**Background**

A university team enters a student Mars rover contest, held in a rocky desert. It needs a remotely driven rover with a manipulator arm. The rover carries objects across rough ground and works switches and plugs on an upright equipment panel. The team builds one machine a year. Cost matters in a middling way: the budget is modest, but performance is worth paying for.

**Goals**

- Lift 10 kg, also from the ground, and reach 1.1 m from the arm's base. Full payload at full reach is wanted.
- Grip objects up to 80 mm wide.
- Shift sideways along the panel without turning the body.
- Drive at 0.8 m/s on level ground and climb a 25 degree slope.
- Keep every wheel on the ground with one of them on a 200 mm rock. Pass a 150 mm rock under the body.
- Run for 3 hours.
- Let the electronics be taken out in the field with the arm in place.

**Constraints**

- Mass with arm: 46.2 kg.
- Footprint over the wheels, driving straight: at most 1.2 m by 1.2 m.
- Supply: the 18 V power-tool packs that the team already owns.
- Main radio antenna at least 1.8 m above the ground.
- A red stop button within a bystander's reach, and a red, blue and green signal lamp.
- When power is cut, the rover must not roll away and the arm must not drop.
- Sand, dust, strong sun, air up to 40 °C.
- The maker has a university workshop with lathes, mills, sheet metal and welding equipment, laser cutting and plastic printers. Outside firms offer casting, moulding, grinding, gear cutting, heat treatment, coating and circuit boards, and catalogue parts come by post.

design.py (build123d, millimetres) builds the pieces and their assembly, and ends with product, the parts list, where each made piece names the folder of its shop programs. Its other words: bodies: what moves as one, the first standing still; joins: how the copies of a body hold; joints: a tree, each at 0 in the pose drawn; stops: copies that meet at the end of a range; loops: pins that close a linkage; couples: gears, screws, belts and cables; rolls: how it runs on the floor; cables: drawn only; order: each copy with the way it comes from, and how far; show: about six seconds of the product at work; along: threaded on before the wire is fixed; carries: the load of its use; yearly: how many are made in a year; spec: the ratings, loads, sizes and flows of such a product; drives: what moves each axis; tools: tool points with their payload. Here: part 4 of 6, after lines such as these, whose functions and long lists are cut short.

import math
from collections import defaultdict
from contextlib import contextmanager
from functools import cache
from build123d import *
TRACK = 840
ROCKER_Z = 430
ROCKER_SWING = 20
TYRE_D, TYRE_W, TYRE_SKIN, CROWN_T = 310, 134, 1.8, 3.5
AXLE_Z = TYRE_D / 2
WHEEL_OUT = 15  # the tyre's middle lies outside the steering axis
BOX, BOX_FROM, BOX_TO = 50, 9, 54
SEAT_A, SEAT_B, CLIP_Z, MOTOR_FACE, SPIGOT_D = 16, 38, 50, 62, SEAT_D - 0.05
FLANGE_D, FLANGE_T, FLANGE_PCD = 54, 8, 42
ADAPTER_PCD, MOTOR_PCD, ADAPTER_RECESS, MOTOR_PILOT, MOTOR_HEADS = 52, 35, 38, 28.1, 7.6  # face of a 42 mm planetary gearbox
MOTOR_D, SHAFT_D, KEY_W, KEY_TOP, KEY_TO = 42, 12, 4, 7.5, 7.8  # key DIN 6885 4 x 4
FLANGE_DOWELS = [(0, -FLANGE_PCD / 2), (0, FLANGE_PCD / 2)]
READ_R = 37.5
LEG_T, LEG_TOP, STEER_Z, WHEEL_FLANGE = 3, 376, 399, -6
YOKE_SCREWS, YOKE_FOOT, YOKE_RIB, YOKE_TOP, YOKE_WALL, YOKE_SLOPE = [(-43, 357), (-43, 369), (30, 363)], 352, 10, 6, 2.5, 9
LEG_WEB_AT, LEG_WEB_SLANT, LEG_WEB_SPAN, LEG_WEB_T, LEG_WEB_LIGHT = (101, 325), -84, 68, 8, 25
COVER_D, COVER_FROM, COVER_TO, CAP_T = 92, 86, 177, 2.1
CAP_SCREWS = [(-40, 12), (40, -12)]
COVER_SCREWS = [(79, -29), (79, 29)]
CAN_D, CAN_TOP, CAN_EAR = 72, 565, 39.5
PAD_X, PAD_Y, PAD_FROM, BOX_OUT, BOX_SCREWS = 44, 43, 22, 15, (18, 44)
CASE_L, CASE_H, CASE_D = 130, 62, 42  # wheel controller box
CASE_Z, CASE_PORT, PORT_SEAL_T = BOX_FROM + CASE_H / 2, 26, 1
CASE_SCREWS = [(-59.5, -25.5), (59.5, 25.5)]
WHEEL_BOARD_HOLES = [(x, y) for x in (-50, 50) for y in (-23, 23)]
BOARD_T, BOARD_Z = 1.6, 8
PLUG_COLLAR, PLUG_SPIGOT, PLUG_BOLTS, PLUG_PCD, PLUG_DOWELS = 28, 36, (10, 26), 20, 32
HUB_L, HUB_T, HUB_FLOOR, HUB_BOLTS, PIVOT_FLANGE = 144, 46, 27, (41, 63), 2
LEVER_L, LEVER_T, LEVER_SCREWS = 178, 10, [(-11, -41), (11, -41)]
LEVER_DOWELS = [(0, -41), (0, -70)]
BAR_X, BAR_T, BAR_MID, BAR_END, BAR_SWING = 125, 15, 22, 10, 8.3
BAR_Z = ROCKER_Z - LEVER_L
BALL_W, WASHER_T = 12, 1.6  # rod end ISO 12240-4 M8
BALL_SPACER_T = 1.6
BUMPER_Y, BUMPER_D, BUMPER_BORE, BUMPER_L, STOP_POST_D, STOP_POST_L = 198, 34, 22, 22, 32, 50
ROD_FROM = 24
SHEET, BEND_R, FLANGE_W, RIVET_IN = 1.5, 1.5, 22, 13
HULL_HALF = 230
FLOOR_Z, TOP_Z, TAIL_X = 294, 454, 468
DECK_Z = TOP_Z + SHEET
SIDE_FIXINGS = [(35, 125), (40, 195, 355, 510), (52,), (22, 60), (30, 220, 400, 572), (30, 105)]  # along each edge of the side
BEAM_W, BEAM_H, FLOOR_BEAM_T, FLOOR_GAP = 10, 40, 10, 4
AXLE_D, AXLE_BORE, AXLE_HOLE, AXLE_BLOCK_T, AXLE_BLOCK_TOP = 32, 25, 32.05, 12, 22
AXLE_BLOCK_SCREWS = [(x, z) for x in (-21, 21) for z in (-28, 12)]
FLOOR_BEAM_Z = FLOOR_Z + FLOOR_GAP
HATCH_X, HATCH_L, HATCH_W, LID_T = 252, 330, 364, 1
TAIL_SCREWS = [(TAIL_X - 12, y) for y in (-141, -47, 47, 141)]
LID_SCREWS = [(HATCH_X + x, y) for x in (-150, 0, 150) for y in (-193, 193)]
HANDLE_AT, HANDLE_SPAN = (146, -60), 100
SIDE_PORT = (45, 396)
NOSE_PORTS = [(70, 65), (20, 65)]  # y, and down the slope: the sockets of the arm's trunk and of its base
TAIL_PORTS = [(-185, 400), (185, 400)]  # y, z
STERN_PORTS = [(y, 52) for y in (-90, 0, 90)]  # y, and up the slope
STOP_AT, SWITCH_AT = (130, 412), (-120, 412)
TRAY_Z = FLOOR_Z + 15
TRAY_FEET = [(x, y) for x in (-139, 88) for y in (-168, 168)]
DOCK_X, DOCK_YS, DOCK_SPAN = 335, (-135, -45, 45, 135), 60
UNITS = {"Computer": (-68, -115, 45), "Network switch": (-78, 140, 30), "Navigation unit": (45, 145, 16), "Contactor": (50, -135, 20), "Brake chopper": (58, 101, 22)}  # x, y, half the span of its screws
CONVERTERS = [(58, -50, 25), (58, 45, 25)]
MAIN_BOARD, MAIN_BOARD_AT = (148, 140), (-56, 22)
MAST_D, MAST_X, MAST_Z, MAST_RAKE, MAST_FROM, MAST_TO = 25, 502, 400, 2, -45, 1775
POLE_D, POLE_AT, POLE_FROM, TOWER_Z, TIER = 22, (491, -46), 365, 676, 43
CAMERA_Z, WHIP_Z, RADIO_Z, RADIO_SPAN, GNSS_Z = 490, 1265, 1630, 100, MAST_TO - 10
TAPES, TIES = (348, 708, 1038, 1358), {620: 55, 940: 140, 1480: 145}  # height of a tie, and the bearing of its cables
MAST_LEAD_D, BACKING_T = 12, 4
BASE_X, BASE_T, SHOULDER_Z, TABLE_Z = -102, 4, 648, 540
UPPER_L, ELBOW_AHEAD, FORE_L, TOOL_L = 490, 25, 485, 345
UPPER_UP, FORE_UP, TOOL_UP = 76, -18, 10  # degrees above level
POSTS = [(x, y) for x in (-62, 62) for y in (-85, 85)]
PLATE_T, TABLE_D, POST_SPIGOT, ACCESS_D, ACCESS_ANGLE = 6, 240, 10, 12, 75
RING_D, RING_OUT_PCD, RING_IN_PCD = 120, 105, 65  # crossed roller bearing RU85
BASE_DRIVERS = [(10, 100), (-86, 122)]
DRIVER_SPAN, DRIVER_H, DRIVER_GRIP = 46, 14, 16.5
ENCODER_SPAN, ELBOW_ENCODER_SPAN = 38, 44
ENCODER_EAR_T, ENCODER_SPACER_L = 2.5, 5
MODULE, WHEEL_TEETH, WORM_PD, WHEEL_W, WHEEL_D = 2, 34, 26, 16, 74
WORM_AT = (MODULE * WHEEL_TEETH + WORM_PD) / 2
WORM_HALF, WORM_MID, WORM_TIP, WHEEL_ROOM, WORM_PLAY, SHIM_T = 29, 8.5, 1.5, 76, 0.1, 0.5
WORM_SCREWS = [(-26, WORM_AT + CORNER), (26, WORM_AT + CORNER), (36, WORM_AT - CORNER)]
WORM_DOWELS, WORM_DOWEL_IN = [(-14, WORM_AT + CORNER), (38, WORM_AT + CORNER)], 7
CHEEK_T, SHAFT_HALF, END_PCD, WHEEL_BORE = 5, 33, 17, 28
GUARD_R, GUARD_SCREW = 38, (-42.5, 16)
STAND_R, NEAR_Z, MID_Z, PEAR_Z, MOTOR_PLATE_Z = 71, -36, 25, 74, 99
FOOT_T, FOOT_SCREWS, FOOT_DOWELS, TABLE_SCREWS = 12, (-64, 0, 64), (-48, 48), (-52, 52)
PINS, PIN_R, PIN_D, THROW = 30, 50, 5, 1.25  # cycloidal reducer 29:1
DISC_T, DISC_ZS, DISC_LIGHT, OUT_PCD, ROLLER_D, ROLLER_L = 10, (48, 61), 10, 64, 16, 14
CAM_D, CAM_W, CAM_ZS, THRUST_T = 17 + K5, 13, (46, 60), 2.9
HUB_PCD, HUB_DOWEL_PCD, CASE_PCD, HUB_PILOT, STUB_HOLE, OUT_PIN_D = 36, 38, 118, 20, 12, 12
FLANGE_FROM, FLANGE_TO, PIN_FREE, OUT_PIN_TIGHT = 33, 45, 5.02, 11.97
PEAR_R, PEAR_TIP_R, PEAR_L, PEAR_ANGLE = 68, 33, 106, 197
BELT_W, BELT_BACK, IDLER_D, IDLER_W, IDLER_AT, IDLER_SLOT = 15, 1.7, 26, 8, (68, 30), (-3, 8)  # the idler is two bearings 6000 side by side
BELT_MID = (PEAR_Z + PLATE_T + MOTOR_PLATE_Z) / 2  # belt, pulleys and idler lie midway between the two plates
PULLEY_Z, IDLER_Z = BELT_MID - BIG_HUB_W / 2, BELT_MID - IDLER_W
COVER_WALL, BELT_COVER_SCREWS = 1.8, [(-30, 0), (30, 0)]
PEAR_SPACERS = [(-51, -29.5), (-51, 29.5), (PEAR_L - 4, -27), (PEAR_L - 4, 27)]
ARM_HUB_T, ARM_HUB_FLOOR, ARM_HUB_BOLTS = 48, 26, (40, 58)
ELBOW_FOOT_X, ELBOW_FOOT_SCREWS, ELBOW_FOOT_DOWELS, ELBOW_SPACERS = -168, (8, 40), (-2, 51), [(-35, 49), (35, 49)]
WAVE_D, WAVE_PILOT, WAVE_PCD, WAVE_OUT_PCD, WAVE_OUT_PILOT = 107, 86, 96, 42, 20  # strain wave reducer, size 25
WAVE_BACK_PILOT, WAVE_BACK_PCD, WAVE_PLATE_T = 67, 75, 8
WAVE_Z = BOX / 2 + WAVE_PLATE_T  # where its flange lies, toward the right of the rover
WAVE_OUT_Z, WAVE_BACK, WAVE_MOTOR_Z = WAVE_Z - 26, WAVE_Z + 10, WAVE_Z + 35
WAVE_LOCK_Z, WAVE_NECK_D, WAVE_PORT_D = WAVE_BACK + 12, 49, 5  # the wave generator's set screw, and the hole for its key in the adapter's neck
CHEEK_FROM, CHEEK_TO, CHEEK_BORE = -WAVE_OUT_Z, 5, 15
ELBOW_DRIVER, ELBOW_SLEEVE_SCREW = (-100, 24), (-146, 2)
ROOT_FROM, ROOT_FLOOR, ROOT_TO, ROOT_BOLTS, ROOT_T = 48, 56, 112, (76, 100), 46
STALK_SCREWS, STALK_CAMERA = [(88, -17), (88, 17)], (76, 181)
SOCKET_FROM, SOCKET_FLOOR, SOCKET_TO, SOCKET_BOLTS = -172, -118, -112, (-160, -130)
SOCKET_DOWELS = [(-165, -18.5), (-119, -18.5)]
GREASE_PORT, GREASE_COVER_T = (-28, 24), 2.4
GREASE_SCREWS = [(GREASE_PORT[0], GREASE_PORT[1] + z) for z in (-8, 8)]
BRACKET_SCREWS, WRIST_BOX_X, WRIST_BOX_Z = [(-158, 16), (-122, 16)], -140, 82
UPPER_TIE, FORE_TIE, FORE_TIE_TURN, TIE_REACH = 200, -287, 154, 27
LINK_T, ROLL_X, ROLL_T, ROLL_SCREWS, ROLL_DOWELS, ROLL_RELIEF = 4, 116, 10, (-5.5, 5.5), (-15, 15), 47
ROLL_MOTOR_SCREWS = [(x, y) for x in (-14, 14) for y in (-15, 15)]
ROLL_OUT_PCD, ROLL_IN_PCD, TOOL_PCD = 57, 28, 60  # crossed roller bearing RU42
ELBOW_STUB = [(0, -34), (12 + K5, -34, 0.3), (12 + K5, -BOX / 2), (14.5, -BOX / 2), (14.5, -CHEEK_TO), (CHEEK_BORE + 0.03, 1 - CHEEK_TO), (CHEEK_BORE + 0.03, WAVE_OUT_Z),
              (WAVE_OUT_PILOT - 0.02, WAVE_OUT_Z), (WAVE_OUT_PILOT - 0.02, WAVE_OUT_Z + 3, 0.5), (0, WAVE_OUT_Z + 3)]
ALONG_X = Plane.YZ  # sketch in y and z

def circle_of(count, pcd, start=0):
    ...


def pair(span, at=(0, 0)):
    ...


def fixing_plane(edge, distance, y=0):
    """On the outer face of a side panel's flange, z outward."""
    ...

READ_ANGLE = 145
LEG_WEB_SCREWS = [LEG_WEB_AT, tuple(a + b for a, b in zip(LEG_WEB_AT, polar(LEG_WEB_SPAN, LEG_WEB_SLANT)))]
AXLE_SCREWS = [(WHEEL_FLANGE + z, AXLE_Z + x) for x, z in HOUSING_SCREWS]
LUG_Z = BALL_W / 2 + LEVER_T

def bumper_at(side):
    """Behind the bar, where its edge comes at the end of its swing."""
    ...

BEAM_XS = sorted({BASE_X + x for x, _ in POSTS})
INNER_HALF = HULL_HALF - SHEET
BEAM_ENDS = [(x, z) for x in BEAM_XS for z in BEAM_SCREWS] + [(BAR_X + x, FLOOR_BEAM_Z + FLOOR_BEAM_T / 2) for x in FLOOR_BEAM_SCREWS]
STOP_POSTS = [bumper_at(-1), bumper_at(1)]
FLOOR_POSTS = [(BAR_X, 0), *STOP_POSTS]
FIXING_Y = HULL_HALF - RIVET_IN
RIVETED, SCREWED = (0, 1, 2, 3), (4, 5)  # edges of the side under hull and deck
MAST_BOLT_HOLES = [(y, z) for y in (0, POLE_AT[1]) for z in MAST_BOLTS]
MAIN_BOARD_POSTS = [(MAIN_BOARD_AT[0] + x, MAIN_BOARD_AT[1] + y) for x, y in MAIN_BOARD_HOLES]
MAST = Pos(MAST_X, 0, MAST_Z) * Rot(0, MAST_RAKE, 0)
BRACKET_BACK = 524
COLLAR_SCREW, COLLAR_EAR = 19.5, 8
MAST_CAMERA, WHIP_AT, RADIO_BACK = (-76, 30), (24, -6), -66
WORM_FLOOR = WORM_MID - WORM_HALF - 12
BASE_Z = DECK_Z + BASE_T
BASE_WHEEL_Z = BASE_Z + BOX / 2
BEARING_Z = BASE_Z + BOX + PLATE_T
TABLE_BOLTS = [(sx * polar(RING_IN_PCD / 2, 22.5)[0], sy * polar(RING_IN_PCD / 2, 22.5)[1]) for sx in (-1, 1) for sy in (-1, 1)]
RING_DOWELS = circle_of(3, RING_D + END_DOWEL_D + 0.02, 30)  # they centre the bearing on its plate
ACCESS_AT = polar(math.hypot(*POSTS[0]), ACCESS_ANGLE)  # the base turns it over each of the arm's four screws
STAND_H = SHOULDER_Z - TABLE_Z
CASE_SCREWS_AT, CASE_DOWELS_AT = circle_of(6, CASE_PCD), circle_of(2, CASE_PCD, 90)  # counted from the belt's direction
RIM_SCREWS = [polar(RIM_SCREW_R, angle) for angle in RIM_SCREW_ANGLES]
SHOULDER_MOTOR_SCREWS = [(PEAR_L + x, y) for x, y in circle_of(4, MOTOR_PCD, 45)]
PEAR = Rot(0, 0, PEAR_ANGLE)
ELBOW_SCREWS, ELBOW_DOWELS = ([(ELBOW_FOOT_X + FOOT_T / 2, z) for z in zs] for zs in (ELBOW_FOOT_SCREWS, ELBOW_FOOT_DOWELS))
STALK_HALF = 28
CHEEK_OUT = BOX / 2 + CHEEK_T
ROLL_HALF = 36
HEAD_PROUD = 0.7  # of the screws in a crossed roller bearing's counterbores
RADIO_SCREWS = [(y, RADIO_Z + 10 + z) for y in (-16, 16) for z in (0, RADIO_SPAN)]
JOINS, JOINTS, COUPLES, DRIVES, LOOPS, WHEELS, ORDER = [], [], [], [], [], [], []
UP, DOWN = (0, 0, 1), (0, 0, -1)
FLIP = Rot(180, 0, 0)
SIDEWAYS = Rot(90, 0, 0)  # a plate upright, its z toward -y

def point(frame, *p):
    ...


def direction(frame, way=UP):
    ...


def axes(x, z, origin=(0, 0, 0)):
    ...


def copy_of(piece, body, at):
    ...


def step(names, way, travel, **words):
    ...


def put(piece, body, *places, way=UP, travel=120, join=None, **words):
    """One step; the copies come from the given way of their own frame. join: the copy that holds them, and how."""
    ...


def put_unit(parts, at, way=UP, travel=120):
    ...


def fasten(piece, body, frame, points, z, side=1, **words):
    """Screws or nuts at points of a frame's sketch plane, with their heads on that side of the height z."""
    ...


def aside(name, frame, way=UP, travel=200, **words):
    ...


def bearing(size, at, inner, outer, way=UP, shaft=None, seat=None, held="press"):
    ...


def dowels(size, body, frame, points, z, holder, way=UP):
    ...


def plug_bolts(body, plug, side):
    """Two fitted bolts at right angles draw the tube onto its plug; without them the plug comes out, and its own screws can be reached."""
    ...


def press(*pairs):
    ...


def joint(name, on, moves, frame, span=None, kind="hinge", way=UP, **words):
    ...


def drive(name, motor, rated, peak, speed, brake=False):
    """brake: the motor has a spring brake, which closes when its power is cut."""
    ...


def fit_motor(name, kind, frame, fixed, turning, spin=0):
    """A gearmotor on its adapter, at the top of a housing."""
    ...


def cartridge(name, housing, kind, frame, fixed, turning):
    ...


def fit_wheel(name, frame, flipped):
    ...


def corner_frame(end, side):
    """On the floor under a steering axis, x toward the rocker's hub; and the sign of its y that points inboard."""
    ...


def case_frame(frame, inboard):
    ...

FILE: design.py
def fit_corner(name, rocker, end, side):
    frame, inboard = corner_frame(end, side)
    leg, wheel = f"{name} leg", f"{name} wheel"
    steer, axle = frame * Pos(0, 0, STEER_Z), frame * Pos(0, 0, AXLE_Z) * Rot(0, 90, 0)
    plug = frame * Pos(PAD_X, 0, ROCKER_Z) * axes((0, inboard, 0), (1, 0, 0))
    upright, case = frame * SIDEWAYS, case_frame(frame, inboard)
    with aside(f"{name} corner", frame, (-1, 0, 0), 60):
        block, spindle, motor = cartridge(f"{name} steering", "Steering block", "Steering gearmotor", steer, rocker, leg)
        put("Magnet ring", leg, steer * Pos(0, 0, 1), way=DOWN, travel=20, join=(spindle, "glue"))
        head = steer * Rot(0, 0, READ_ANGLE) * Pos(READ_R, 0, BOX_FROM) * FLIP
        put("Read head", rocker, head, travel=20)
        fasten("Cap screw M3x10", rocker, head, [(0, 0)], 4)
        dowels("6x14", rocker, plug, pair(PLUG_DOWELS), -8, block)
        put("Tube plug", rocker, plug, travel=20)
        fasten("Cap screw M5x20", rocker, plug, circle_of(4, PLUG_PCD, 45), 8)
        can = steer * Rot(0, 0, 90 + 90 * inboard)
        put("Steering can", rocker, can)
        fasten("Cap screw M3x20", rocker, can, pair(2 * CAN_EAR), BOX_TO + 14)
        box = put("Controller box", rocker, case, travel=20)
        for turn, wall in enumerate((CASE_L / 2, CASE_H / 2) * 2):
            put("Port seal", rocker, case * Rot(0, 0, 90 * turn) * Pos(wall, 0, CASE_PORT) * ALONG_X.location, travel=4, join=(box, "glue"))
        fasten("Button screw M4x10", rocker, case, [(0, z - CASE_Z) for z in BOX_SCREWS], 3)
        put("Wheel controller", rocker, case * Pos(0, 0, BOARD_Z), travel=50)
        fasten("Tapping screw 2.9x9.5", rocker, case, WHEEL_BOARD_HOLES, BOARD_Z + BOARD_T)
        put("Controller lid", rocker, case * Pos(0, 0, CASE_D), travel=20)
        fasten("Tapping screw 2.9x9.5", rocker, case, CASE_SCREWS, CASE_D + 2.4)
        with aside(f"{name} yoke", frame, DOWN, 20):
            yoke = put("Yoke", leg, frame)
            dowels("4x12", leg, steer, FLANGE_DOWELS, -YOKE_TOP, yoke)
        fasten("Cap screw M5x12", leg, steer, circle_of(4, FLANGE_PCD, 45), -YOKE_TOP, -1)
        with aside(f"{name} leg", upright, DOWN, 90):
            put("Leg plate", leg, upright * Pos(0, 0, -BOX / 2 - LEG_T))
            put("Leg web", leg, upright * Pos(*LEG_WEB_AT) * Rot(0, 0, LEG_WEB_SLANT) * SIDEWAYS, way=(0, 1, 0), travel=20)
            fasten("Button screw M5x12", leg, upright, LEG_WEB_SCREWS, -BOX / 2 - LEG_T, -1)
            with aside(f"{name} drive", upright, travel=70):
                *_, wheel_motor = cartridge(f"{name} wheel", "Wheel housing", "Wheel gearmotor", axle * Pos(0, 0, WHEEL_FLANGE), leg, wheel)
            fasten("Button screw M4x10", leg, upright, AXLE_SCREWS, -BOX / 2 - LEG_T, -1)
        fasten("Button screw M5x12", leg, upright, YOKE_SCREWS, -BOX / 2 - LEG_T, -1)
        put("Leg plate", leg, upright * Pos(0, 0, BOX / 2), travel=30)
        fasten("Button screw M5x12", leg, upright, YOKE_SCREWS + LEG_WEB_SCREWS, BOX / 2 + LEG_T)
        fasten("Button screw M4x10", leg, upright, AXLE_SCREWS, BOX / 2 + LEG_T)
        put("Motor cover", leg, axle)
        put("Motor cap", leg, axle * Pos(0, 0, COVER_TO - CAP_T), travel=10)
        fasten("Tapping screw 2.9x9.5", leg, axle, CAP_SCREWS, COVER_TO)
        for face in (-1, 1):
            fasten("Tapping screw 2.9x13", leg, upright, [(x, AXLE_Z + z) for x, z in COVER_SCREWS], face * (BOX / 2 + LEG_T), face)
        fit_wheel(wheel, axle * Pos(0, 0, -WHEEL_OUT - TYRE_W / 2), side < 0)
    plug_bolts(rocker, plug, -inboard)
    joint(f"{name} steering", rocker, leg, steer, (-10, 190) if inboard > 0 else (-190, 10))
    joint(wheel, leg, wheel, axle, way=(0, 0, end))
    drive(f"{name} steering", motor, 15, 22, 120)  # 0.135 N m x 156 x 0.72; the controller holds the peak to what the gearbox bears
    drive(wheel, wheel_motor, 11, 22, 360, True)  # 0.17 N m x 91 x 0.72; 1 m/s; a slope of 30 degrees takes 10 N m, and the brake holds 0.4 N m x 91


def fit_rocker(name, side, axle):
    rocker, link = f"{name} rocker", f"{name} link"
    hub = Pos(0, side * TRACK / 2, ROCKER_Z) * Rot(0, 0, 90 + 90 * side) * SIDEWAYS
    with aside(rocker, hub, travel=300):
        block = put("Rocker hub", rocker, hub)
        rings = [bearing("F6906", hub * turn * Pos(0, 0, -HUB_T / 2 - PIVOT_FLANGE), "frame", rocker, DOWN, seat=block) for turn in (Pos(), FLIP)]
        lever = put("Lever", rocker, hub * Pos(0, 0, BALL_W / 2), way=DOWN, travel=40)
        dowels("6x14", rocker, hub, LEVER_DOWELS, LUG_Z - 9, lever, DOWN)
        fasten("Cap screw M5x16", rocker, hub, LEVER_SCREWS, HUB_T / 2)
        for end in (-1, 1):
            frame, inboard = corner_frame(end, side)
            put("Rocker tube", rocker, frame * Pos(PAD_X + PLUG_COLLAR, 0, ROCKER_Z) * axes((0, inboard, 0), (1, 0, 0)), way=DOWN, travel=60, join=(block, "glue"))
        bolts = [(end * x, 0) for end in (-1, 1) for x in HUB_BOLTS]
        fasten("Button screw M5x55", rocker, hub, bolts, HUB_T / 2)
        fasten("Lock nut M5", rocker, hub, bolts, -HUB_T / 2, -1)
        for end, where in ((-1, "front"), (1, "rear")):
            fit_corner(f"{where} {name}", rocker, end, side)
    press(*[(inner, axle) for inner, _ in rings])
    put("Circlip 30", "frame", hub * Pos(0, 0, HUB_T / 2 + PIVOT_FLANGE), travel=15, join=(axle, "snap"))
    joint(rocker, "frame", rocker, hub, (-ROCKER_SWING, ROCKER_SWING), way=(0, 0, side), holds_by="load")
    eyes = [Pos(x, side * TRACK / 2, BAR_Z) * axes((way, 0, 0), (0, side * way, 0)) for x, way in ((0, 1), (BAR_X, -1))]
    with aside(link, Pos(), DOWN, 60):
        put("Link rod", link, eyes[0] * Pos(ROD_FROM, 0, 0) * Rot(0, 90, 0))
        for k, (eye, body) in enumerate(zip(eyes, (rocker, "bar"))):
            with aside(f"{link} end {k + 1}", eye, (-1, 0, 0), 30):
                put_unit([("Rod end", link), ("Rod end ball", body)], eye)
                put("Thin nut M8", link, eye * Pos(ROD_FROM - 4, 0, 0) * Rot(0, 90, 0), travel=30)
    fasten("Cap screw M8x20", rocker, eyes[0], [(0, 0)], -BALL_W / 2, -1)
    put("Rod end spacer", "bar", *[eyes[1] * turn * Pos(0, 0, -BALL_W / 2 - BALL_SPACER_T) for turn in (FLIP, Pos())], way=(-1, 0, 0), travel=30)
    fasten("Cap screw M8x30", "bar", eyes[1], [(0, 0)], -BALL_W / 2 - BALL_SPACER_T, -1)
    joint(link, rocker, link, eyes[0], kind="ball", way=(1, 0, 0))
    LOOPS.append({"between": [link, "bar"], "type": "ball", "at": point(eyes[1], 0, 0, 0), "axis": [0, 1, 0]})


def fit_tray():
    """It slides in under the axle from the hatch, and is screwed from below."""
    tray = Pos(0, 0, TRAY_Z)
    with aside("tray", tray, path=[[0, 0, 20], [275, 0, 0], [0, 0, 200]]):
        sheet = put("Tray", "frame", tray)
        put("Standoff M3", "frame", *[tray * Pos(x, y, 0) for x, y in MAIN_BOARD_POSTS], way=DOWN, travel=15, join=(sheet, "press"))
        put("Tray damper", "frame", *[Pos(x, y, FLOOR_Z) for x, y in TRAY_FEET], way=DOWN, travel=20)
        fasten("Button screw M4x6", "frame", tray, TRAY_FEET, SHEET)
        put("Main board", "frame", tray * Pos(*MAIN_BOARD_AT, 10), travel=20)
        fasten("Button screw M3x8", "frame", tray, MAIN_BOARD_POSTS, 10 + BOARD_T)
        for piece, (x, y, _) in [*UNITS.items(), *[("Converter", at) for at in CONVERTERS]]:
            put(piece, "frame", tray * Pos(x, y, SHEET))
        fasten("Button screw M4x8", "frame", tray, [p for x, y, half in [*UNITS.values(), *CONVERTERS] for p in pair(2 * half, (x, y))], 0, -1)
    fasten("Button screw M4x6", "frame", Pos(), TRAY_FEET, FLOOR_Z - SHEET, -1)


def fit_supply():
    put("Battery dock", "frame", *[Pos(DOCK_X, y, FLOOR_Z) for y in DOCK_YS], travel=200)
    fasten("Button screw M4x8", "frame", Pos(), [p for y in DOCK_YS for p in pair(DOCK_SPAN, (DOCK_X, y))], FLOOR_Z - SHEET, -1)
    for head, contacts, at in (("Stop button", "Stop contacts", STOP_AT), ("Switch knob", "Switch contacts", SWITCH_AT)):
        wall = Pos(TAIL_X + SHEET, *at) * Rot(0, 90, 0)
        put(head, "frame", wall, travel=30)
        put(contacts, "frame", wall, way=DOWN, travel=30)


def fit_hull():
    floor, bar = FLOOR_Z - SHEET, Pos(BAR_X, 0, BAR_Z)
    hull = put("Hull", "frame", Pos())
    put("Clinch nut M4", "frame", *[Pos(x, y, TOP_Z - SHEET) * FLIP for x, y in TAIL_SCREWS], travel=10, join=(hull, "press"))
    put("Floor spacer", "frame", *[Pos(x, y, FLOOR_Z) for x, y in FLOOR_POSTS], travel=200)
    put("Floor beam", "frame", Pos(BAR_X, 0, FLOOR_BEAM_Z), travel=200)
    post = put("Bar post", "frame", bar, way=DOWN, travel=30)
    for side in (-1, 1):
        at = Pos(*bumper_at(side), floor - STOP_POST_L)
        stop = put("Stop post", "frame", at, way=DOWN, travel=30)
        put("Bumper", "frame", at, way=DOWN, travel=30, join=(stop, "glue"))
    fasten("Cap screw M8x30", "frame", Pos(), [(BAR_X, 0)], FLOOR_BEAM_Z + FLOOR_BEAM_T)
    fasten("Cap screw M10x35", "frame", Pos(), STOP_POSTS, FLOOR_BEAM_Z + FLOOR_BEAM_T)
    walls = {side: Pos(0, side * HULL_HALF, 0) * SIDEWAYS for side in (-1, 1)}
    for side, piece in ((-1, "Left panel"), (1, "Right panel")):
        with aside(piece.lower(), Pos(), (0, side, 0), 60):
            panel = put(piece, "frame", walls[side])
            for edge in SCREWED:
                put("Clinch nut M4", "frame", *[fixing_plane(edge, d, side * FIXING_Y).location * Pos(0, 0, -SHEET) * FLIP for d in SIDE_FIXINGS[edge]], travel=10, join=(panel, "press"))
            put("Grommet", "frame", walls[side] * Pos(*SIDE_PORT, min(side, 0) * SHEET), way=(0, 0, -side), travel=15, join=(panel, "snap"))
            put("Axle block", "frame", walls[side] * Pos(0, ROCKER_Z, SHEET if side > 0 else -SHEET - AXLE_BLOCK_T), way=(0, 0, side), travel=40)
            fasten("Button screw M5x12", "frame", walls[side], [(x, ROCKER_Z + z) for x, z in AXLE_BLOCK_SCREWS], 0, -side)
        for edge in RIVETED:
            put("Rivet", "frame", *[fixing_plane(edge, d, side * FIXING_Y).location * Pos(0, 0, SHEET) for d in SIDE_FIXINGS[edge]], travel=15)
    put("Grommet", "frame", *[Pos(TAIL_X, y, z) * Rot(0, 90, 0) for y, z in TAIL_PORTS], travel=15, join=(hull, "snap"))
    put("Grommet", "frame", *[fixing_plane(2, 0).location * Pos(*at) for at in STERN_PORTS], travel=15, join=(hull, "snap"))
    with aside("bar", bar, DOWN, 40):
        beam = put("Differential bar", "bar", bar)
        for turn in (Pos(), FLIP):
            bearing("6902", bar * turn * Pos(0, 0, BAR_T / 2 - 7), "frame", "bar", shaft=post, seat=beam)
    put("Bar cap", "frame", bar * Pos(0, 0, -BAR_T / 2), way=DOWN, travel=20)
    fasten("Cap screw M6x20", "frame", bar, [(0, 0)], -BAR_T / 2 - 10, -1)
    joint("bar", "frame", "bar", bar, (-BAR_SWING, BAR_SWING))
    fit_supply()
    put("Deck beam", "frame", *[Pos(x, 0, 0) * ALONG_X.location for x in BEAM_XS], way=(0, 1, 0), travel=60)
    for side in (-1, 1):
        fasten("Button screw M5x12", "frame", walls[side], BEAM_ENDS, 0, -side)
    axle = put("Axle", "frame", Pos(0, 0, ROCKER_Z) * SIDEWAYS, travel=700)
    put("Set screw M6x6", "frame", *[Pos(0, side * (INNER_HALF - AXLE_BLOCK_T / 2), ROCKER_Z + AXLE_BLOCK_TOP) for side in (-1, 1)], travel=18)
    return axle


def fit_collar(piece, at, height):
    name = put(piece, "frame", at, travel=MAST_TO + 30 - (at.position.Z - MAST_Z), join=("Mast-1", "clamp"))
    fasten("Tapping screw 2.9x16", "frame", at * ALONG_X.location, [(COLLAR_SCREW, height / 2)], COLLAR_EAR)
    return name


def fit_camera(body, at, screw, wall, piece="Camera"):
    """at: the face that it is screwed to, z into the camera, x along its view."""
    put(piece, body, at, travel=30)
    fasten(screw, body, at, [(0, 0)], -wall, -1)


def fit_mast():
    put("Mast bracket", "frame", Pos(), way=(1, 0, 0), travel=30)
    mast = put("Mast", "frame", MAST * Pos(0, 0, MAST_FROM))
    put("Tower pole", "frame", Pos(*POLE_AT, POLE_FROM))
    put("Backing plate", "frame", Pos(TAIL_X - BACKING_T, 0, 0) * ALONG_X.location, way=DOWN, travel=40)
    fasten("Washer M4", "frame", ALONG_X.location, MAST_BOLT_HOLES, BRACKET_BACK)
    fasten("Cap screw M4x70", "frame", ALONG_X.location, MAST_BOLT_HOLES, BRACKET_BACK + 0.8)
    fasten("Lock nut M4", "frame", ALONG_X.location, MAST_BOLT_HOLES, TAIL_X - BACKING_T, -1)
    parts = ["Tower base", "Green lamp", "Blue lamp", "Red lamp", "Tower cap"]
    lamps = [copy_of(piece, "frame", Pos(*POLE_AT, TOWER_Z + TIER * (k + 1 if k else 0))) for k, piece in enumerate(parts)]
    step(lamps, list(UP), 40)
    fasten("Set screw M4x10", "frame", Pos(*POLE_AT, TOWER_Z) * ALONG_X.location, [(0, 12)], -POLE_D / 2 - 10, -1)
    clamp = MAST * Pos(0, 0, CAMERA_Z - 15)
    fit_collar("Camera clamp", clamp, 54)
    fit_camera("frame", clamp * Pos(MAST_CAMERA[0], 2, MAST_CAMERA[1]) * axes((-1, 0, 0), (0, -1, 0)), "Cap screw M3x16", 10, "Mast camera")
    holder = MAST * Pos(0, 0, WHIP_Z)
    fit_collar("Whip holder", holder, 10)
    put("Whip antenna", "frame", holder * Pos(*WHIP_AT, 10), travel=30)
    fasten("Thin nut M6", "frame", holder, [WHIP_AT], 0, -1)
    for z in (0, RADIO_SPAN):
        fit_collar("Radio arm", MAST * Pos(0, 0, RADIO_Z + z), 20)
    put("Radio", "frame", MAST, way=(-1, 0, 0), travel=30)
    fasten("Cap screw M4x12", "frame", MAST * ALONG_X.location, RADIO_SCREWS, RADIO_BACK + 5)
    holder = MAST * Pos(0, 0, GNSS_Z)
    fit_collar("Whip holder", holder, 10)
    put("Mast cap", "frame", MAST * Pos(0, 0, MAST_TO), travel=20, join=(mast, "press"))
    put("GNSS antenna", "frame", holder * Pos(*WHIP_AT, 10), travel=30)
    fasten("Thin nut M6", "frame", holder, [WHIP_AT], 0, -1)
    put("Tape wrap", "frame", *[MAST * Pos(0, 0, z) for z in TAPES], in_place="wound", join=(mast, "glue"))
    put("Mast tie", "frame", *[MAST * Pos(0, 0, z) * Rot(0, 0, turn) for z, turn in TIES.items()], in_place="tied", join=(mast, "tie"))


NOSE_SOCKETS = [fixing_plane(5, 0).location * Pos(*at, SHEET) for at in NOSE_PORTS]


def fit_deck():
    with aside("deck", Pos(), travel=60):
        deck = put("Deck", "frame", Pos())
        put("Clinch nut M4", "frame", *[Pos(x, y, TOP_Z) * FLIP for x, y in LID_SCREWS], travel=10, join=(deck, "press"))
        put("Arm socket", "frame", *NOSE_SOCKETS, travel=25)
        put("Arm socket nut", "frame", *NOSE_SOCKETS, way=DOWN, travel=25)
    for edge in SCREWED:
        fasten("Button screw M4x8", "frame", fixing_plane(edge, 0).location, [(y, d) for d in SIDE_FIXINGS[edge] for y in (-FIXING_Y, FIXING_Y)], SHEET)
    fasten("Button screw M4x8", "frame", Pos(), TAIL_SCREWS, DECK_Z)
    fit_tray()
    for k, y in enumerate(DOCK_YS):
        put("Battery", "frame", Pos(DOCK_X, y, FLOOR_Z), path=[[-88, 0, 0], [0, 0, 200]], join=(f"Battery dock-{k + 1}", "snap"))
    lid = Pos(0, 0, DECK_Z)
    with aside("lid", lid, travel=40):
        put("Hatch lid", "frame", lid)
        put("Handle", "frame", lid * Pos(*HANDLE_AT, LID_T), travel=20)
        fasten("Button screw M4x8", "frame", lid, pair(HANDLE_SPAN, HANDLE_AT), 0, -1)
    fasten("Button screw M4x8", "frame", lid, LID_SCREWS, LID_T)


ARM = Pos(BASE_X, 0, 0) * Rot(0, 0, 180)
SHOULDER = ARM * Pos(0, 0, SHOULDER_Z) * SIDEWAYS
UPPER = ARM * Pos(0, 0, SHOULDER_Z) * Rot(0, -UPPER_UP, 0)
ELBOW = UPPER * Pos(UPPER_L, 0, -ELBOW_AHEAD)
FORE = ELBOW * Rot(0, UPPER_UP - FORE_UP, 0)
WRIST = FORE * Pos(FORE_L, 0, 0)
TOOL = WRIST * Rot(0, FORE_UP - TOOL_UP, 0)
ACROSS = axes((0, 0, 1), (0, 1, 0))  # a shaft across a link
ALONG = axes((0, 0, 1), (1, 0, 0))  # a piece whose z runs along a link
BASE_WORM = ARM * Pos(0, 0, BASE_WHEEL_Z) * axes((1, 0, 0), (0, 1, 0))


def worm_frame(frame):
    return frame * Pos(WORM_MID, 0, WORM_AT) * Rot(0, -90, 0)


def fit_worm(name, kind, frame, on, turn):
    """The worm in its housing with its motor; turn: how far the wheel stands from a tooth toward the worm."""
    box, body, spin = worm_frame(frame), f"{name} worm", (180 + WHEEL_TEETH * turn) % 360
    with aside(f"{name} drive", frame, travel=90):
        housing = put("Worm housing", on, box)
        first = bearing("7004", box * Pos(0, 0, WORM_FLOOR), body, on)
        worm = put("Worm", body, box * Pos(0, 0, WORM_MID) * Rot(0, 0, spin), travel=100)
        bearing("7004", box * Pos(0, 0, WORM_MID + WORM_HALF), body, on, shaft=worm)
        press((first[0], worm))
        put("Shim", on, box * Pos(0, 0, CLIP_Z - SHIM_T), travel=20)  # picked so that the worm has no end float
        motor = fit_motor(name, kind, box, on, body, spin)
    joint(body, on, body, box)
    return housing, worm, motor


def worm_couple(name, worm, wheel):
    COUPLES.append({"follows": f"{name} worm", "drive": name, "ratio": -WHEEL_TEETH, "between": [worm, wheel]})


def fit_guard(body, at, wall, way):
    """at: the face of the plate that it is screwed to."""
    put("Wheel guard", body, at, way=way, travel=90)
    fasten("Tapping screw 2.9x13", body, at, [GUARD_SCREW], wall)


def fit_driver(body, at, cover):
    put("Motor driver", body, at, travel=30)
    put(cover, body, at, travel=40)
    fasten("Cap screw M3x20", body, at, pair(DRIVER_SPAN), DRIVER_GRIP)


def fit_base():
    base, top, hub = ARM * Pos(0, 0, BASE_Z), ARM * Pos(0, 0, BEARING_Z), ARM * Pos(0, 0, BASE_WHEEL_Z)
    with aside("arm base", base, travel=40):
        plate = put("Base plate", "frame", base * Pos(0, 0, -BASE_T))
        put("Encoder spacer", "frame", *[base * Pos(x, y, 0) for x, y in pair(ENCODER_SPAN)], travel=20)
        put("Encoder", "frame", base * Pos(0, 0, ENCODER_SPACER_L + ENCODER_EAR_T) * FLIP, way=DOWN, travel=20)  # it looks up at the hub's magnet
        fasten("Cap screw M3x12", "frame", base, pair(ENCODER_SPAN), ENCODER_SPACER_L + ENCODER_EAR_T)
        housing, worm, motor = fit_worm("base", "Base gearmotor", BASE_WORM, "frame", 0)
        fasten("Button screw M4x10", "frame", base, WORM_SCREWS, -BASE_T, -1)
        put("Base post", "frame", *[base * Pos(x, y, 0) for x, y in POSTS], travel=20, join=(plate, "press"))
        for at, cover in zip(BASE_DRIVERS, ("Base cover", "Driver cover")):
            fit_driver("frame", base * Pos(*at, 0), cover)
        with aside("base bearing", base, path=[direction(base, (0, -12, 0)), [0, 0, 80]]):
            plate = put("Bearing plate", "frame", top * Pos(0, 0, -PLATE_T))
            dowels("4x12", "frame", top, RING_DOWELS, -PLATE_T, plate)
            put_unit([("Base bearing outer", "frame"), ("Base bearing inner", "turret")], top, travel=20)
            fasten("Cap screw M5x16", "frame", top, circle_of(8, RING_OUT_PCD, 22.5), 10 + HEAD_PROUD)
            shaft = put("Table hub", "turret", hub, travel=80)
            put("Magnet", "turret", hub * Pos(0, 0, -16), way=DOWN, travel=10, join=(shaft, "glue"))
            wheel = put("Worm wheel", "turret", BASE_WORM * ACROSS, travel=40)
            fasten("Cap screw M5x25", "turret", BASE_WORM * ACROSS, circle_of(6, FLANGE_PCD), WHEEL_W / 2)
        dowels("4x12", "frame", top, WORM_DOWELS, -PLATE_T - WORM_DOWEL_IN, housing)
        fasten("Button screw M4x12", "frame", top, WORM_SCREWS[:2], 0)
        fit_guard("frame", base * Rot(0, 180, 0), BASE_T, (0, -1, 0))
    fasten("Cap screw M6x75", "frame", top, POSTS, 0)
    table = ARM * Pos(0, 0, TABLE_Z)
    with aside("turntable", table, travel=40):
        cover = put("Turntable", "turret", table)
        put("Blanking plug", "turret", table * Pos(*ACCESS_AT), travel=10, join=(cover, "snap"))
        foot = put("Shoulder foot", "turret", table, travel=20)
        for z, way in ((MID_Z - 8, UP), (NEAR_Z, DOWN)):
            dowels("6x14", "turret", SHOULDER, [(x, FOOT_T / 2 - STAND_H) for x in FOOT_DOWELS], z, foot, way)
        fasten("Tapping screw 2.9x19", "turret", table, [(x, 0) for x in TABLE_SCREWS], FOOT_T)
    fasten("Cap screw M5x35", "turret", table, TABLE_BOLTS, FOOT_T)
    joint("base", "frame", "turret", hub, (-170, 170))
    worm_couple("base", worm, wheel)
    drive("base", motor, 45, 72, 35, True)  # the worm set's rating; the motor gives 0.17 N m x 26 x 0.81 x 34 x 0.44 = 53 N m


def fit_shoulder():
    case, out, lobes = SHOULDER * PEAR, SHOULDER * Rot(0, 0, UPPER_UP), PINS - 1
    swing = UPPER_UP - PEAR_ANGLE
    crank = case * Rot(0, 0, -lobes * swing % 360)
    cams = [crank * Rot(0, 0, 180 * k) * Pos(THROW, 0, z) * Rot(0, 0, PINS * swing % 360) for k, z in enumerate(DISC_ZS)]
    feet = [(x, FOOT_T / 2 - STAND_H) for x in FOOT_SCREWS]
    with aside("reducer", SHOULDER, travel=40):
        plate = put("Reducer plate", "turret", SHOULDER * Pos(0, 0, MID_Z))
        main = bearing("F6810", case * Pos(0, 0, 32.5) * FLIP, "upper arm", "turret", DOWN, seat=plate)
        flange = put("Output flange", "upper arm", out, travel=30)
        press((main[0], flange))
        put("Output pin", "upper arm", *[out * Pos(x, y, FLANGE_FROM) for x, y in circle_of(6, OUT_PCD)], travel=20, join=(flange, "press"))
        dowels("6x20", "upper arm", out, circle_of(3, HUB_DOWEL_PCD), ARM_HUB_T / 2 - 10, flange, DOWN)
        inner = bearing("6001", out * Pos(0, 0, FLANGE_TO - 8), "shoulder input", "upper arm", seat=flange)
        with aside("pin ring", case, travel=50):
            ring = put("Pin ring", "turret", case)
            for z, way in ((MID_Z, DOWN), (PEAR_Z - 8, UP)):
                dowels("6x14", "turret", case, CASE_DOWELS_AT, z, ring, way)
        put("Ring pin", "turret", *[case * Pos(x, y, MID_Z + PLATE_T + 1.5) for x, y in circle_of(PINS, 2 * PIN_R)], travel=50)
        rollers = [put("Roller", "upper arm", *[out * Pos(x, y, z - 0.5) for x, y in circle_of(6, OUT_PCD)], travel=40) for z in CAM_ZS]
        for k, cam in enumerate(cams):
            put("Thrust ring", "upper arm", out * Pos(0, 0, DISC_ZS[k] - THRUST_T - 0.05), travel=40)
            with aside(f"disc {k + 1}", cam, travel=50):
                lobed = put("Cycloid disc", f"disc {k + 1}", cam)
                bearing("NA4903", cam * Pos(0, 0, CAM_ZS[k] - DISC_ZS[k]), "shoulder input", f"disc {k + 1}", shaft="Eccentric shaft-1", seat=lobed, held="glue")  # retaining compound: the cams are milled, not ground
            if k == 0:
                shaft = put("Eccentric shaft", "shoulder input", crank, travel=50)
            joint(f"disc {k + 1}", "shoulder input", f"disc {k + 1}", cam)
            COUPLES.append({"follows": f"disc {k + 1}", "drive": "shoulder", "ratio": PINS, "between": [lobed, rollers[k]]})
        press((inner[0], shaft))
        put("Thrust ring", "upper arm", out * Pos(0, 0, PEAR_Z - THRUST_T - 0.05), travel=40)
        with aside("pear plate", case, travel=30):
            lid = put("Pear plate", "turret", case * Pos(0, 0, PEAR_Z))
            bearing("6001", case * Pos(0, 0, PEAR_Z), "shoulder input", "turret", shaft=shaft, seat=lid)
            support = bearing("6901", case * Pos(PEAR_L, 0, PEAR_Z), "shoulder motor", "turret", seat=lid)
        fasten("Cap screw M4x55", "turret", case, CASE_SCREWS_AT, PEAR_Z + PLATE_T)
        big = put("Big pulley", "shoulder input", crank * Pos(0, 0, BELT_MID), travel=30, join=(shaft, "glue"))  # driven by the flat
        put("Pear spacer", "turret", *[case * Pos(x, y, PEAR_Z + PLATE_T) for x, y in PEAR_SPACERS], travel=30)
        face, idler = case * Pos(PEAR_L, 0, MOTOR_PLATE_Z + 4), case * Pos(*IDLER_AT)
        with aside("shoulder motor", case, travel=40):
            put("Motor plate", "turret", case * Pos(0, 0, MOTOR_PLATE_Z))
            motor = put_unit([("Shoulder gearmotor", "turret"), ("Shoulder gearmotor shaft", "shoulder motor")], face * Rot(0, 0, 45), travel=40)
            JOINS.append([support[0], motor[1], "glue"])  # a slip fit with medium bearing compound, which lets go when the belt is changed
            fasten("Sunk screw M4x10", "turret", case, SHOULDER_MOTOR_SCREWS, MOTOR_PLATE_Z, -1)  # with medium thread lock
            small = put("Small pulley", "shoulder motor", case * Pos(PEAR_L, 0, BELT_MID) * Rot(0, 0, 45), way=DOWN, travel=30, join=(motor[1], "glue"))  # driven by the key; bonded with a 0.5 feeler between it and the motor plate
            belt = put("Belt", "turret", case * Pos(0, 0, BELT_MID), in_place="wound")  # it hangs slack on the small pulley, and slips over the big one, which has no flange
            with aside("idler", idler, (0, 1, 0), 40):  # once the motor plate is screwed down, pushed along its slot until the belt has 170 N in each span (the long span rings at 260 Hz), and clamped
                stud = put("Idler stud", "turret", idler)
                for z in (IDLER_Z + IDLER_W, IDLER_Z):
                    rings = bearing("6000", idler * Pos(0, 0, z), "turret", "idler", DOWN, shaft=stud)
            fasten("Washer M6", "turret", case, [IDLER_AT], MOTOR_PLATE_Z + 4)
            fasten("Cap screw M6x16", "turret", case, [IDLER_AT], MOTOR_PLATE_Z + 4 + WASHER_T)
        fasten("Washer M4", "turret", case, PEAR_SPACERS, MOTOR_PLATE_Z + 4)
        fasten("Cap screw M4x30", "turret", case, PEAR_SPACERS, MOTOR_PLATE_Z + 4.8)
        put("Belt cover", "turret", case * Pos(0, 0, MOTOR_PLATE_Z + 4), travel=130)
        fasten("Button screw M3x6", "turret", case, BELT_COVER_SCREWS, MOTOR_PLATE_Z + 4 + COVER_WALL)
    fasten("Cap screw M5x16", "turret", SHOULDER, feet, MID_Z + PLATE_T)
    with aside("arm hub", out, DOWN, 30):
        hub = put("Arm hub", "upper arm", out)
        stub = put("Stub shaft", "upper arm", out, way=DOWN, travel=30, join=(hub, "press"))
        put("Magnet", "upper arm", out * Pos(0, 0, NEAR_Z), way=DOWN, travel=10, join=(stub, "glue"))
    fasten("Cap screw M5x60", "upper arm", out, circle_of(6, HUB_PCD, 30), -ARM_HUB_T / 2, -1)
    near = SHOULDER * Pos(0, 0, NEAR_Z)
    with aside("shoulder plate", near, DOWN, 30):
        stand = put("Shoulder plate", "turret", near)
        bearing("6901", near, "upper arm", "turret", shaft=stub, seat=stand)
        put("Encoder", "turret", near * FLIP, travel=20)
        fasten("Button screw M3x6", "turret", near, pair(ENCODER_SPAN), -ENCODER_EAR_T, -1)
        fasten("Button screw M3x6", "turret", near, RIM_SCREWS, 0, -1)
    fasten("Cap screw M5x16", "turret", near, feet, 0, -1)
    joint("shoulder", "turret", "upper arm", SHOULDER, (-UPPER_UP, 150 - UPPER_UP))
    joint("shoulder input", "turret", "shoulder input", case * Pos(0, 0, PEAR_Z))
    joint("shoulder motor", "turret", "shoulder motor", face)
    joint("idler", "turret", "idler", idler * Pos(0, 0, IDLER_Z))
    COUPLES.append({"follows": "shoulder input", "drive": "shoulder", "ratio": -lobes, "between": ["Cycloid disc-1", rollers[0]]})  # the ratio comes from the lobes on the ring pins
    COUPLES.append({"follows": "shoulder motor", "drive": "shoulder input", "between": [small, big], "belt": belt})
    COUPLES.append({"follows": "idler", "drive": "shoulder input", "between": [rings[1], big], "belt": belt, "crossed": True})
    drive("shoulder", motor, 235, 300, 14, True)  # 0.17 N m x 26 x 0.81 x 3 x 0.96 x 29 x 0.8; 10 kg at full reach would take 190 N m
    return hub

def fit_elbow(hub):
    plug = ELBOW * axes((0, -1, 0), (-1, 0, 0), (ELBOW_FOOT_X, 0, ELBOW_AHEAD))
    limb = put("Upper tube", "upper arm", plug * Pos(0, 0, PLUG_COLLAR), way=DOWN, travel=60, join=(hub, "glue"))
    bolts = [(x, 0) for x in ARM_HUB_BOLTS]
    fasten("Button screw M5x55", "upper arm", UPPER, bolts, -ARM_HUB_T / 2, -1)
    fasten("Lock nut M5", "upper arm", UPPER, bolts, ARM_HUB_T / 2)
    case, out, near_z = ELBOW * SIDEWAYS, FORE * SIDEWAYS, -BOX / 2 - PLATE_T
    with aside("elbow", ELBOW, (1, 0, 0), 60):
        put("Elbow drive plate", "upper arm", case * Pos(0, 0, BOX / 2))
        _, output, generator = gear = [copy_of("Elbow reducer", "upper arm", case), copy_of("Elbow reducer output", "forearm", out), copy_of("Elbow reducer input", "elbow input", case)]
        step(gear, direction(case), 40)
        fasten("Cap screw M5x16", "upper arm", case, circle_of(10, WAVE_PCD), WAVE_BACK)
        with aside("elbow motor", case, travel=40):
            adapter = put("Elbow adapter", "upper arm", case)
            motor = put_unit([("Elbow gearmotor", "upper arm"), ("Elbow gearmotor shaft", "elbow input")], case * Pos(0, 0, WAVE_MOTOR_Z), travel=40)
            fasten("Cap screw M4x10", "upper arm", case, circle_of(4, MOTOR_PCD), WAVE_MOTOR_Z - 3, -1)
        fasten("Cap screw M5x16", "upper arm", case, circle_of(4, WAVE_BACK_PCD, 45), WAVE_BACK + 7)
        lock = case * Pos(0, 0, WAVE_LOCK_Z) * ALONG_X.location
        put("Set screw M4x5", "elbow input", lock * Pos(0, 0, KEY_TOP + 5), travel=25)  # on the key, with medium thread lock: it holds the wave generator at its depth against the flexspline's thrust
        put("Sealing plug", "upper arm", lock * Pos(0, 0, WAVE_NECK_D / 2), travel=10, join=(adapter, "snap"))
        with aside("forearm root", out, DOWN, 60):
            root = put("Forearm root", "forearm", FORE * Rot(-90, 0, 0))
            stub = put("Elbow stub", "forearm", out, travel=50, join=(root, "press"))
            put("Magnet", "forearm", out * Pos(0, 0, ELBOW_STUB[0][1]), way=DOWN, travel=10, join=(stub, "glue"))
        fasten("Cap screw M8x20", "forearm", out, circle_of(8, WAVE_OUT_PCD), -CHEEK_TO, -1)
        with aside("elbow foot", case, DOWN, 30):
            foot = put("Elbow foot", "upper arm", ELBOW * Pos(ELBOW_FOOT_X, 0, 0) * ALONG)
            dowels("6x14", "upper arm", plug, pair(PLUG_DOWELS), -8, foot)
            for z, way in ((BOX / 2 - 8, UP), (near_z, DOWN)):
                dowels("6x14", "upper arm", case, ELBOW_DOWELS, z, foot, way)
            put("Tube plug", "upper arm", plug, travel=20)
            fasten("Cap screw M5x20", "upper arm", plug, circle_of(4, PLUG_PCD, 45), 8)
        put("Elbow sleeve", "upper arm", ELBOW * ALONG, way=(0, -1, 0), travel=60)
        put("Elbow spacer", "upper arm", *[case * Pos(x, z, -BOX / 2) for x, z in ELBOW_SPACERS], way=DOWN, travel=20)
        with aside("elbow plate", case, DOWN, 30):
            plate = put("Elbow plate", "upper arm", case * Pos(0, 0, near_z))
            bearing("6901", case * Pos(0, 0, near_z), "forearm", "upper arm", shaft=stub, seat=plate)
        for z, side in ((WAVE_Z, 1), (near_z, -1)):
            fasten("Button screw M5x16", "upper arm", case, ELBOW_SCREWS, z, side)
            fasten("Button screw M4x16", "upper arm", case, ELBOW_SPACERS, z, side)
            fasten("Tapping screw 2.9x16", "upper arm", case, [ELBOW_SLEEVE_SCREW], z, side)
        near = case * Pos(0, 0, near_z) * FLIP
        put("Elbow encoder", "upper arm", near, travel=20)
        fasten("Cap screw M3x16", "upper arm", near, pair(ELBOW_ENCODER_SPAN), 12)
        fit_driver("upper arm", near * Pos(ELBOW_DRIVER[0], -ELBOW_DRIVER[1], 0), "Elbow cover")
        far = case * Pos(*ELBOW_DRIVER, WAVE_Z)
        put("Harness hub", "upper arm", far, travel=20)
        fasten("Cap screw M3x20", "upper arm", far, pair(DRIVER_SPAN), DRIVER_H + 2)
    plug_bolts("upper arm", plug, -1)
    joint("elbow", "upper arm", "forearm", case, (UPPER_UP - FORE_UP - 150, UPPER_UP - FORE_UP))
    joint("elbow input", "upper arm", "elbow input", case * Pos(0, 0, WAVE_BACK))
    COUPLES.append({"follows": "elbow input", "drive": "elbow", "ratio": -100, "between": [generator, output], "unit": True})
    drive("elbow", motor, 135, 160, 20, True)  # 0.17 N m x 15 x 0.81 x 100 x 0.7; the reducer bears 140, and 204 at its peak; 10 kg on a level forearm take 108 N m
    put("Tube tie", "upper arm", UPPER * Pos(UPPER_TIE, 0, 0) * axes((0, -1, 0), (1, 0, 0)), in_place="tied", join=(limb, "tie"))
    return root


def fit_cheek(side):
    """A side plate of the wrist with its bearing; side 1 is the near one."""
    upright = WRIST * SIDEWAYS
    with aside(f"wrist plate {side}", WRIST, (0, side, 0), 50):
        plate = put("Wrist plate", "forearm", WRIST * Pos(0, CHEEK_OUT if side > 0 else -BOX / 2, 0) * SIDEWAYS)
        bearing("F6805", WRIST * Rot(-90 * side, 0, 0) * Pos(0, 0, BOX / 2 - 1.5), "wrist", "forearm", DOWN, "Joint shaft-1", plate)
        put("Grease cover", "forearm", upright * Pos(0, 0, -side * CHEEK_OUT) * (Pos(0, 2 * GREASE_PORT[1], 0) * FLIP if side > 0 else Pos()), travel=10)
        fasten("Sunk screw M3x6", "forearm", upright, GREASE_SCREWS, -side * (CHEEK_OUT + GREASE_COVER_T), -side)


def cheek_dowels(points, holder):
    for z, way in ((BOX / 2 - WORM_DOWEL_IN, UP), (-CHEEK_OUT, DOWN)):
        dowels("4x12", "forearm", WRIST * SIDEWAYS, points, z, holder, way)


def fit_forearm(root):
    limb = put("Forearm tube", "forearm", FORE * axes((0, 1, 0), (1, 0, 0), (ROOT_FLOOR, 0, 0)), travel=70, join=(root, "glue"))
    put("Camera stalk", "forearm", FORE, way=(1, 0, 0), travel=320)
    fasten("Button screw M3x10", "forearm", FORE, STALK_SCREWS, -27, -1)
    fasten("Button screw M5x55", "forearm", FORE * SIDEWAYS, [(x, 0) for x in ROOT_BOLTS], -ROOT_T / 2, -1)
    fasten("Lock nut M5", "forearm", FORE * SIDEWAYS, [(x, 0) for x in ROOT_BOLTS], ROOT_T / 2)
    fit_camera("forearm", FORE * Pos(STALK_CAMERA[0], STALK_HALF - 4, STALK_CAMERA[1]) * SIDEWAYS * Rot(0, 0, -14), "Cap screw M3x10", 4)
    socket = put("Wrist socket", "forearm", WRIST, way=(1, 0, 0), travel=70, join=(limb, "glue"))
    across = TOOL * ACROSS
    with aside("wrist", WRIST, (1, 0, 0), 80):
        fit_cheek(-1)
        head = WRIST * Pos(-READ_R, -BOX / 2, 0) * Rot(-90, 0, 0)
        put("Read head", "forearm", head, travel=20)
        fasten("Cap screw M3x8", "forearm", head, [(0, 0)], 4)
        fit_guard("forearm", WRIST * Pos(0, -BOX / 2, 0) * SIDEWAYS, CHEEK_T, DOWN)
        with aside("wrist shaft", across, travel=70):
            shaft = put("Joint shaft", "wrist", across)
            put("Magnet ring", "wrist", across * Pos(0, 0, -23), way=DOWN, travel=30, join=(shaft, "glue"))
            wheel = put("Worm wheel", "wrist", across, travel=50)
            fasten("Cap screw M5x25", "wrist", across, circle_of(6, FLANGE_PCD), WHEEL_W / 2)
        housing, worm, motor = fit_worm("wrist", "Wrist gearmotor", WRIST, "forearm", FORE_UP - TOOL_UP)
        fit_cheek(1)
        cheek_dowels(WORM_DOWELS, housing)
        for side in (-1, 1):
            fasten("Button screw M4x12", "forearm", WRIST * SIDEWAYS, WORM_SCREWS, side * CHEEK_OUT, side)
    cheek_dowels(SOCKET_DOWELS, socket)
    fasten("Cap screw M5x70", "forearm", WRIST * SIDEWAYS, [(x, 0) for x in SOCKET_BOLTS], -CHEEK_OUT, -1)
    fasten("Lock nut M5", "forearm", WRIST * SIDEWAYS, [(x, 0) for x in SOCKET_BOLTS], CHEEK_OUT)
    bracket, floor = put("Wrist bracket", "forearm", WRIST, travel=90), WRIST * Pos(WRIST_BOX_X, 0, WRIST_BOX_Z)
    for side in (-1, 1):
        fasten("Cap screw M3x8", "forearm", WRIST * SIDEWAYS, BRACKET_SCREWS, side * (CHEEK_OUT + 4), side)
    put("Insert M3", "forearm", *[floor * Pos(x, y, 0) for x, y in pair(DRIVER_SPAN)], travel=10, join=(bracket, "press"))  # heat-set
    fit_driver("forearm", floor, "Wrist cover")
    put("Tube tie", "forearm", WRIST * Pos(FORE_TIE, 0, 0) * Rot(FORE_TIE_TURN, 0, 0) * ALONG, in_place="tied", join=(limb, "tie"))
    joint("wrist", "forearm", "wrist", WRIST * SIDEWAYS, (FORE_UP - TOOL_UP - 90, FORE_UP - TOOL_UP + 90))
    worm_couple("wrist", worm, wheel)
    drive("wrist", motor, 45, 72, 35, True)  # as the base; 10 kg in the jaws take 35 N m


def fit_roll():
    along, upright = TOOL * ALONG, TOOL * SIDEWAYS
    for side in (-1, 1):
        dowels("4x12", "wrist", upright, circle_of(2, END_PCD, 90), side * (SHAFT_HALF - 2) - 6, "Joint shaft-1", (0, 0, side))
        put("Wrist link", "wrist", upright * Pos(0, 0, SHAFT_HALF if side > 0 else -SHAFT_HALF - LINK_T), way=(0, 0, side), travel=20)
        fasten("Cap screw M4x12", "wrist", upright, circle_of(4, END_PCD, 45), side * (SHAFT_HALF + LINK_T), side)
    with aside("roll", along, travel=60):
        block = put("Roll block", "wrist", along * Pos(0, 0, ROLL_X))
        motor = put_unit([("Roll gearmotor", "wrist"), ("Roll gearmotor shaft", "tool")], along, DOWN, 40)
        fasten("Cap screw M3x30", "wrist", along, ROLL_MOTOR_SCREWS, ROLL_X - 24, -1)
        put_unit([("Roll bearing outer", "wrist"), ("Roll bearing inner", "tool")], along * Pos(0, 0, ROLL_X + ROLL_T), travel=30)
        fasten("Cap screw M3x16", "wrist", along, circle_of(6, ROLL_OUT_PCD, 90), ROLL_X + ROLL_T + 9 + HEAD_PROUD)
        put("Roll hub", "tool", along, travel=30)
        fasten("Cap screw M3x25", "tool", along, circle_of(6, ROLL_IN_PCD, 30), 155)
        put("Roll hood", "wrist", TOOL, travel=40)
        fasten("Cap screw M3x12", "wrist", TOOL, [(ROLL_X + ROLL_T / 2, 0)], ROLL_HALF + 5)
    for side in (-1, 1):
        dowels("4x12", "wrist", upright, [(ROLL_X + ROLL_T / 2 - 0.5, z) for z in ROLL_DOWELS], side * (SHAFT_HALF - 2) - 6, block, (0, 0, side))
        fasten("Button screw M4x10", "wrist", upright, [(ROLL_X + ROLL_T / 2 - 0.5, z) for z in ROLL_SCREWS], side * (SHAFT_HALF + LINK_T), side)
    joint("wrist roll", "wrist", "tool", along * Pos(0, 0, ROLL_X + ROLL_T), (-180, 180))
    drive("wrist roll", motor, 7, 10, 90)
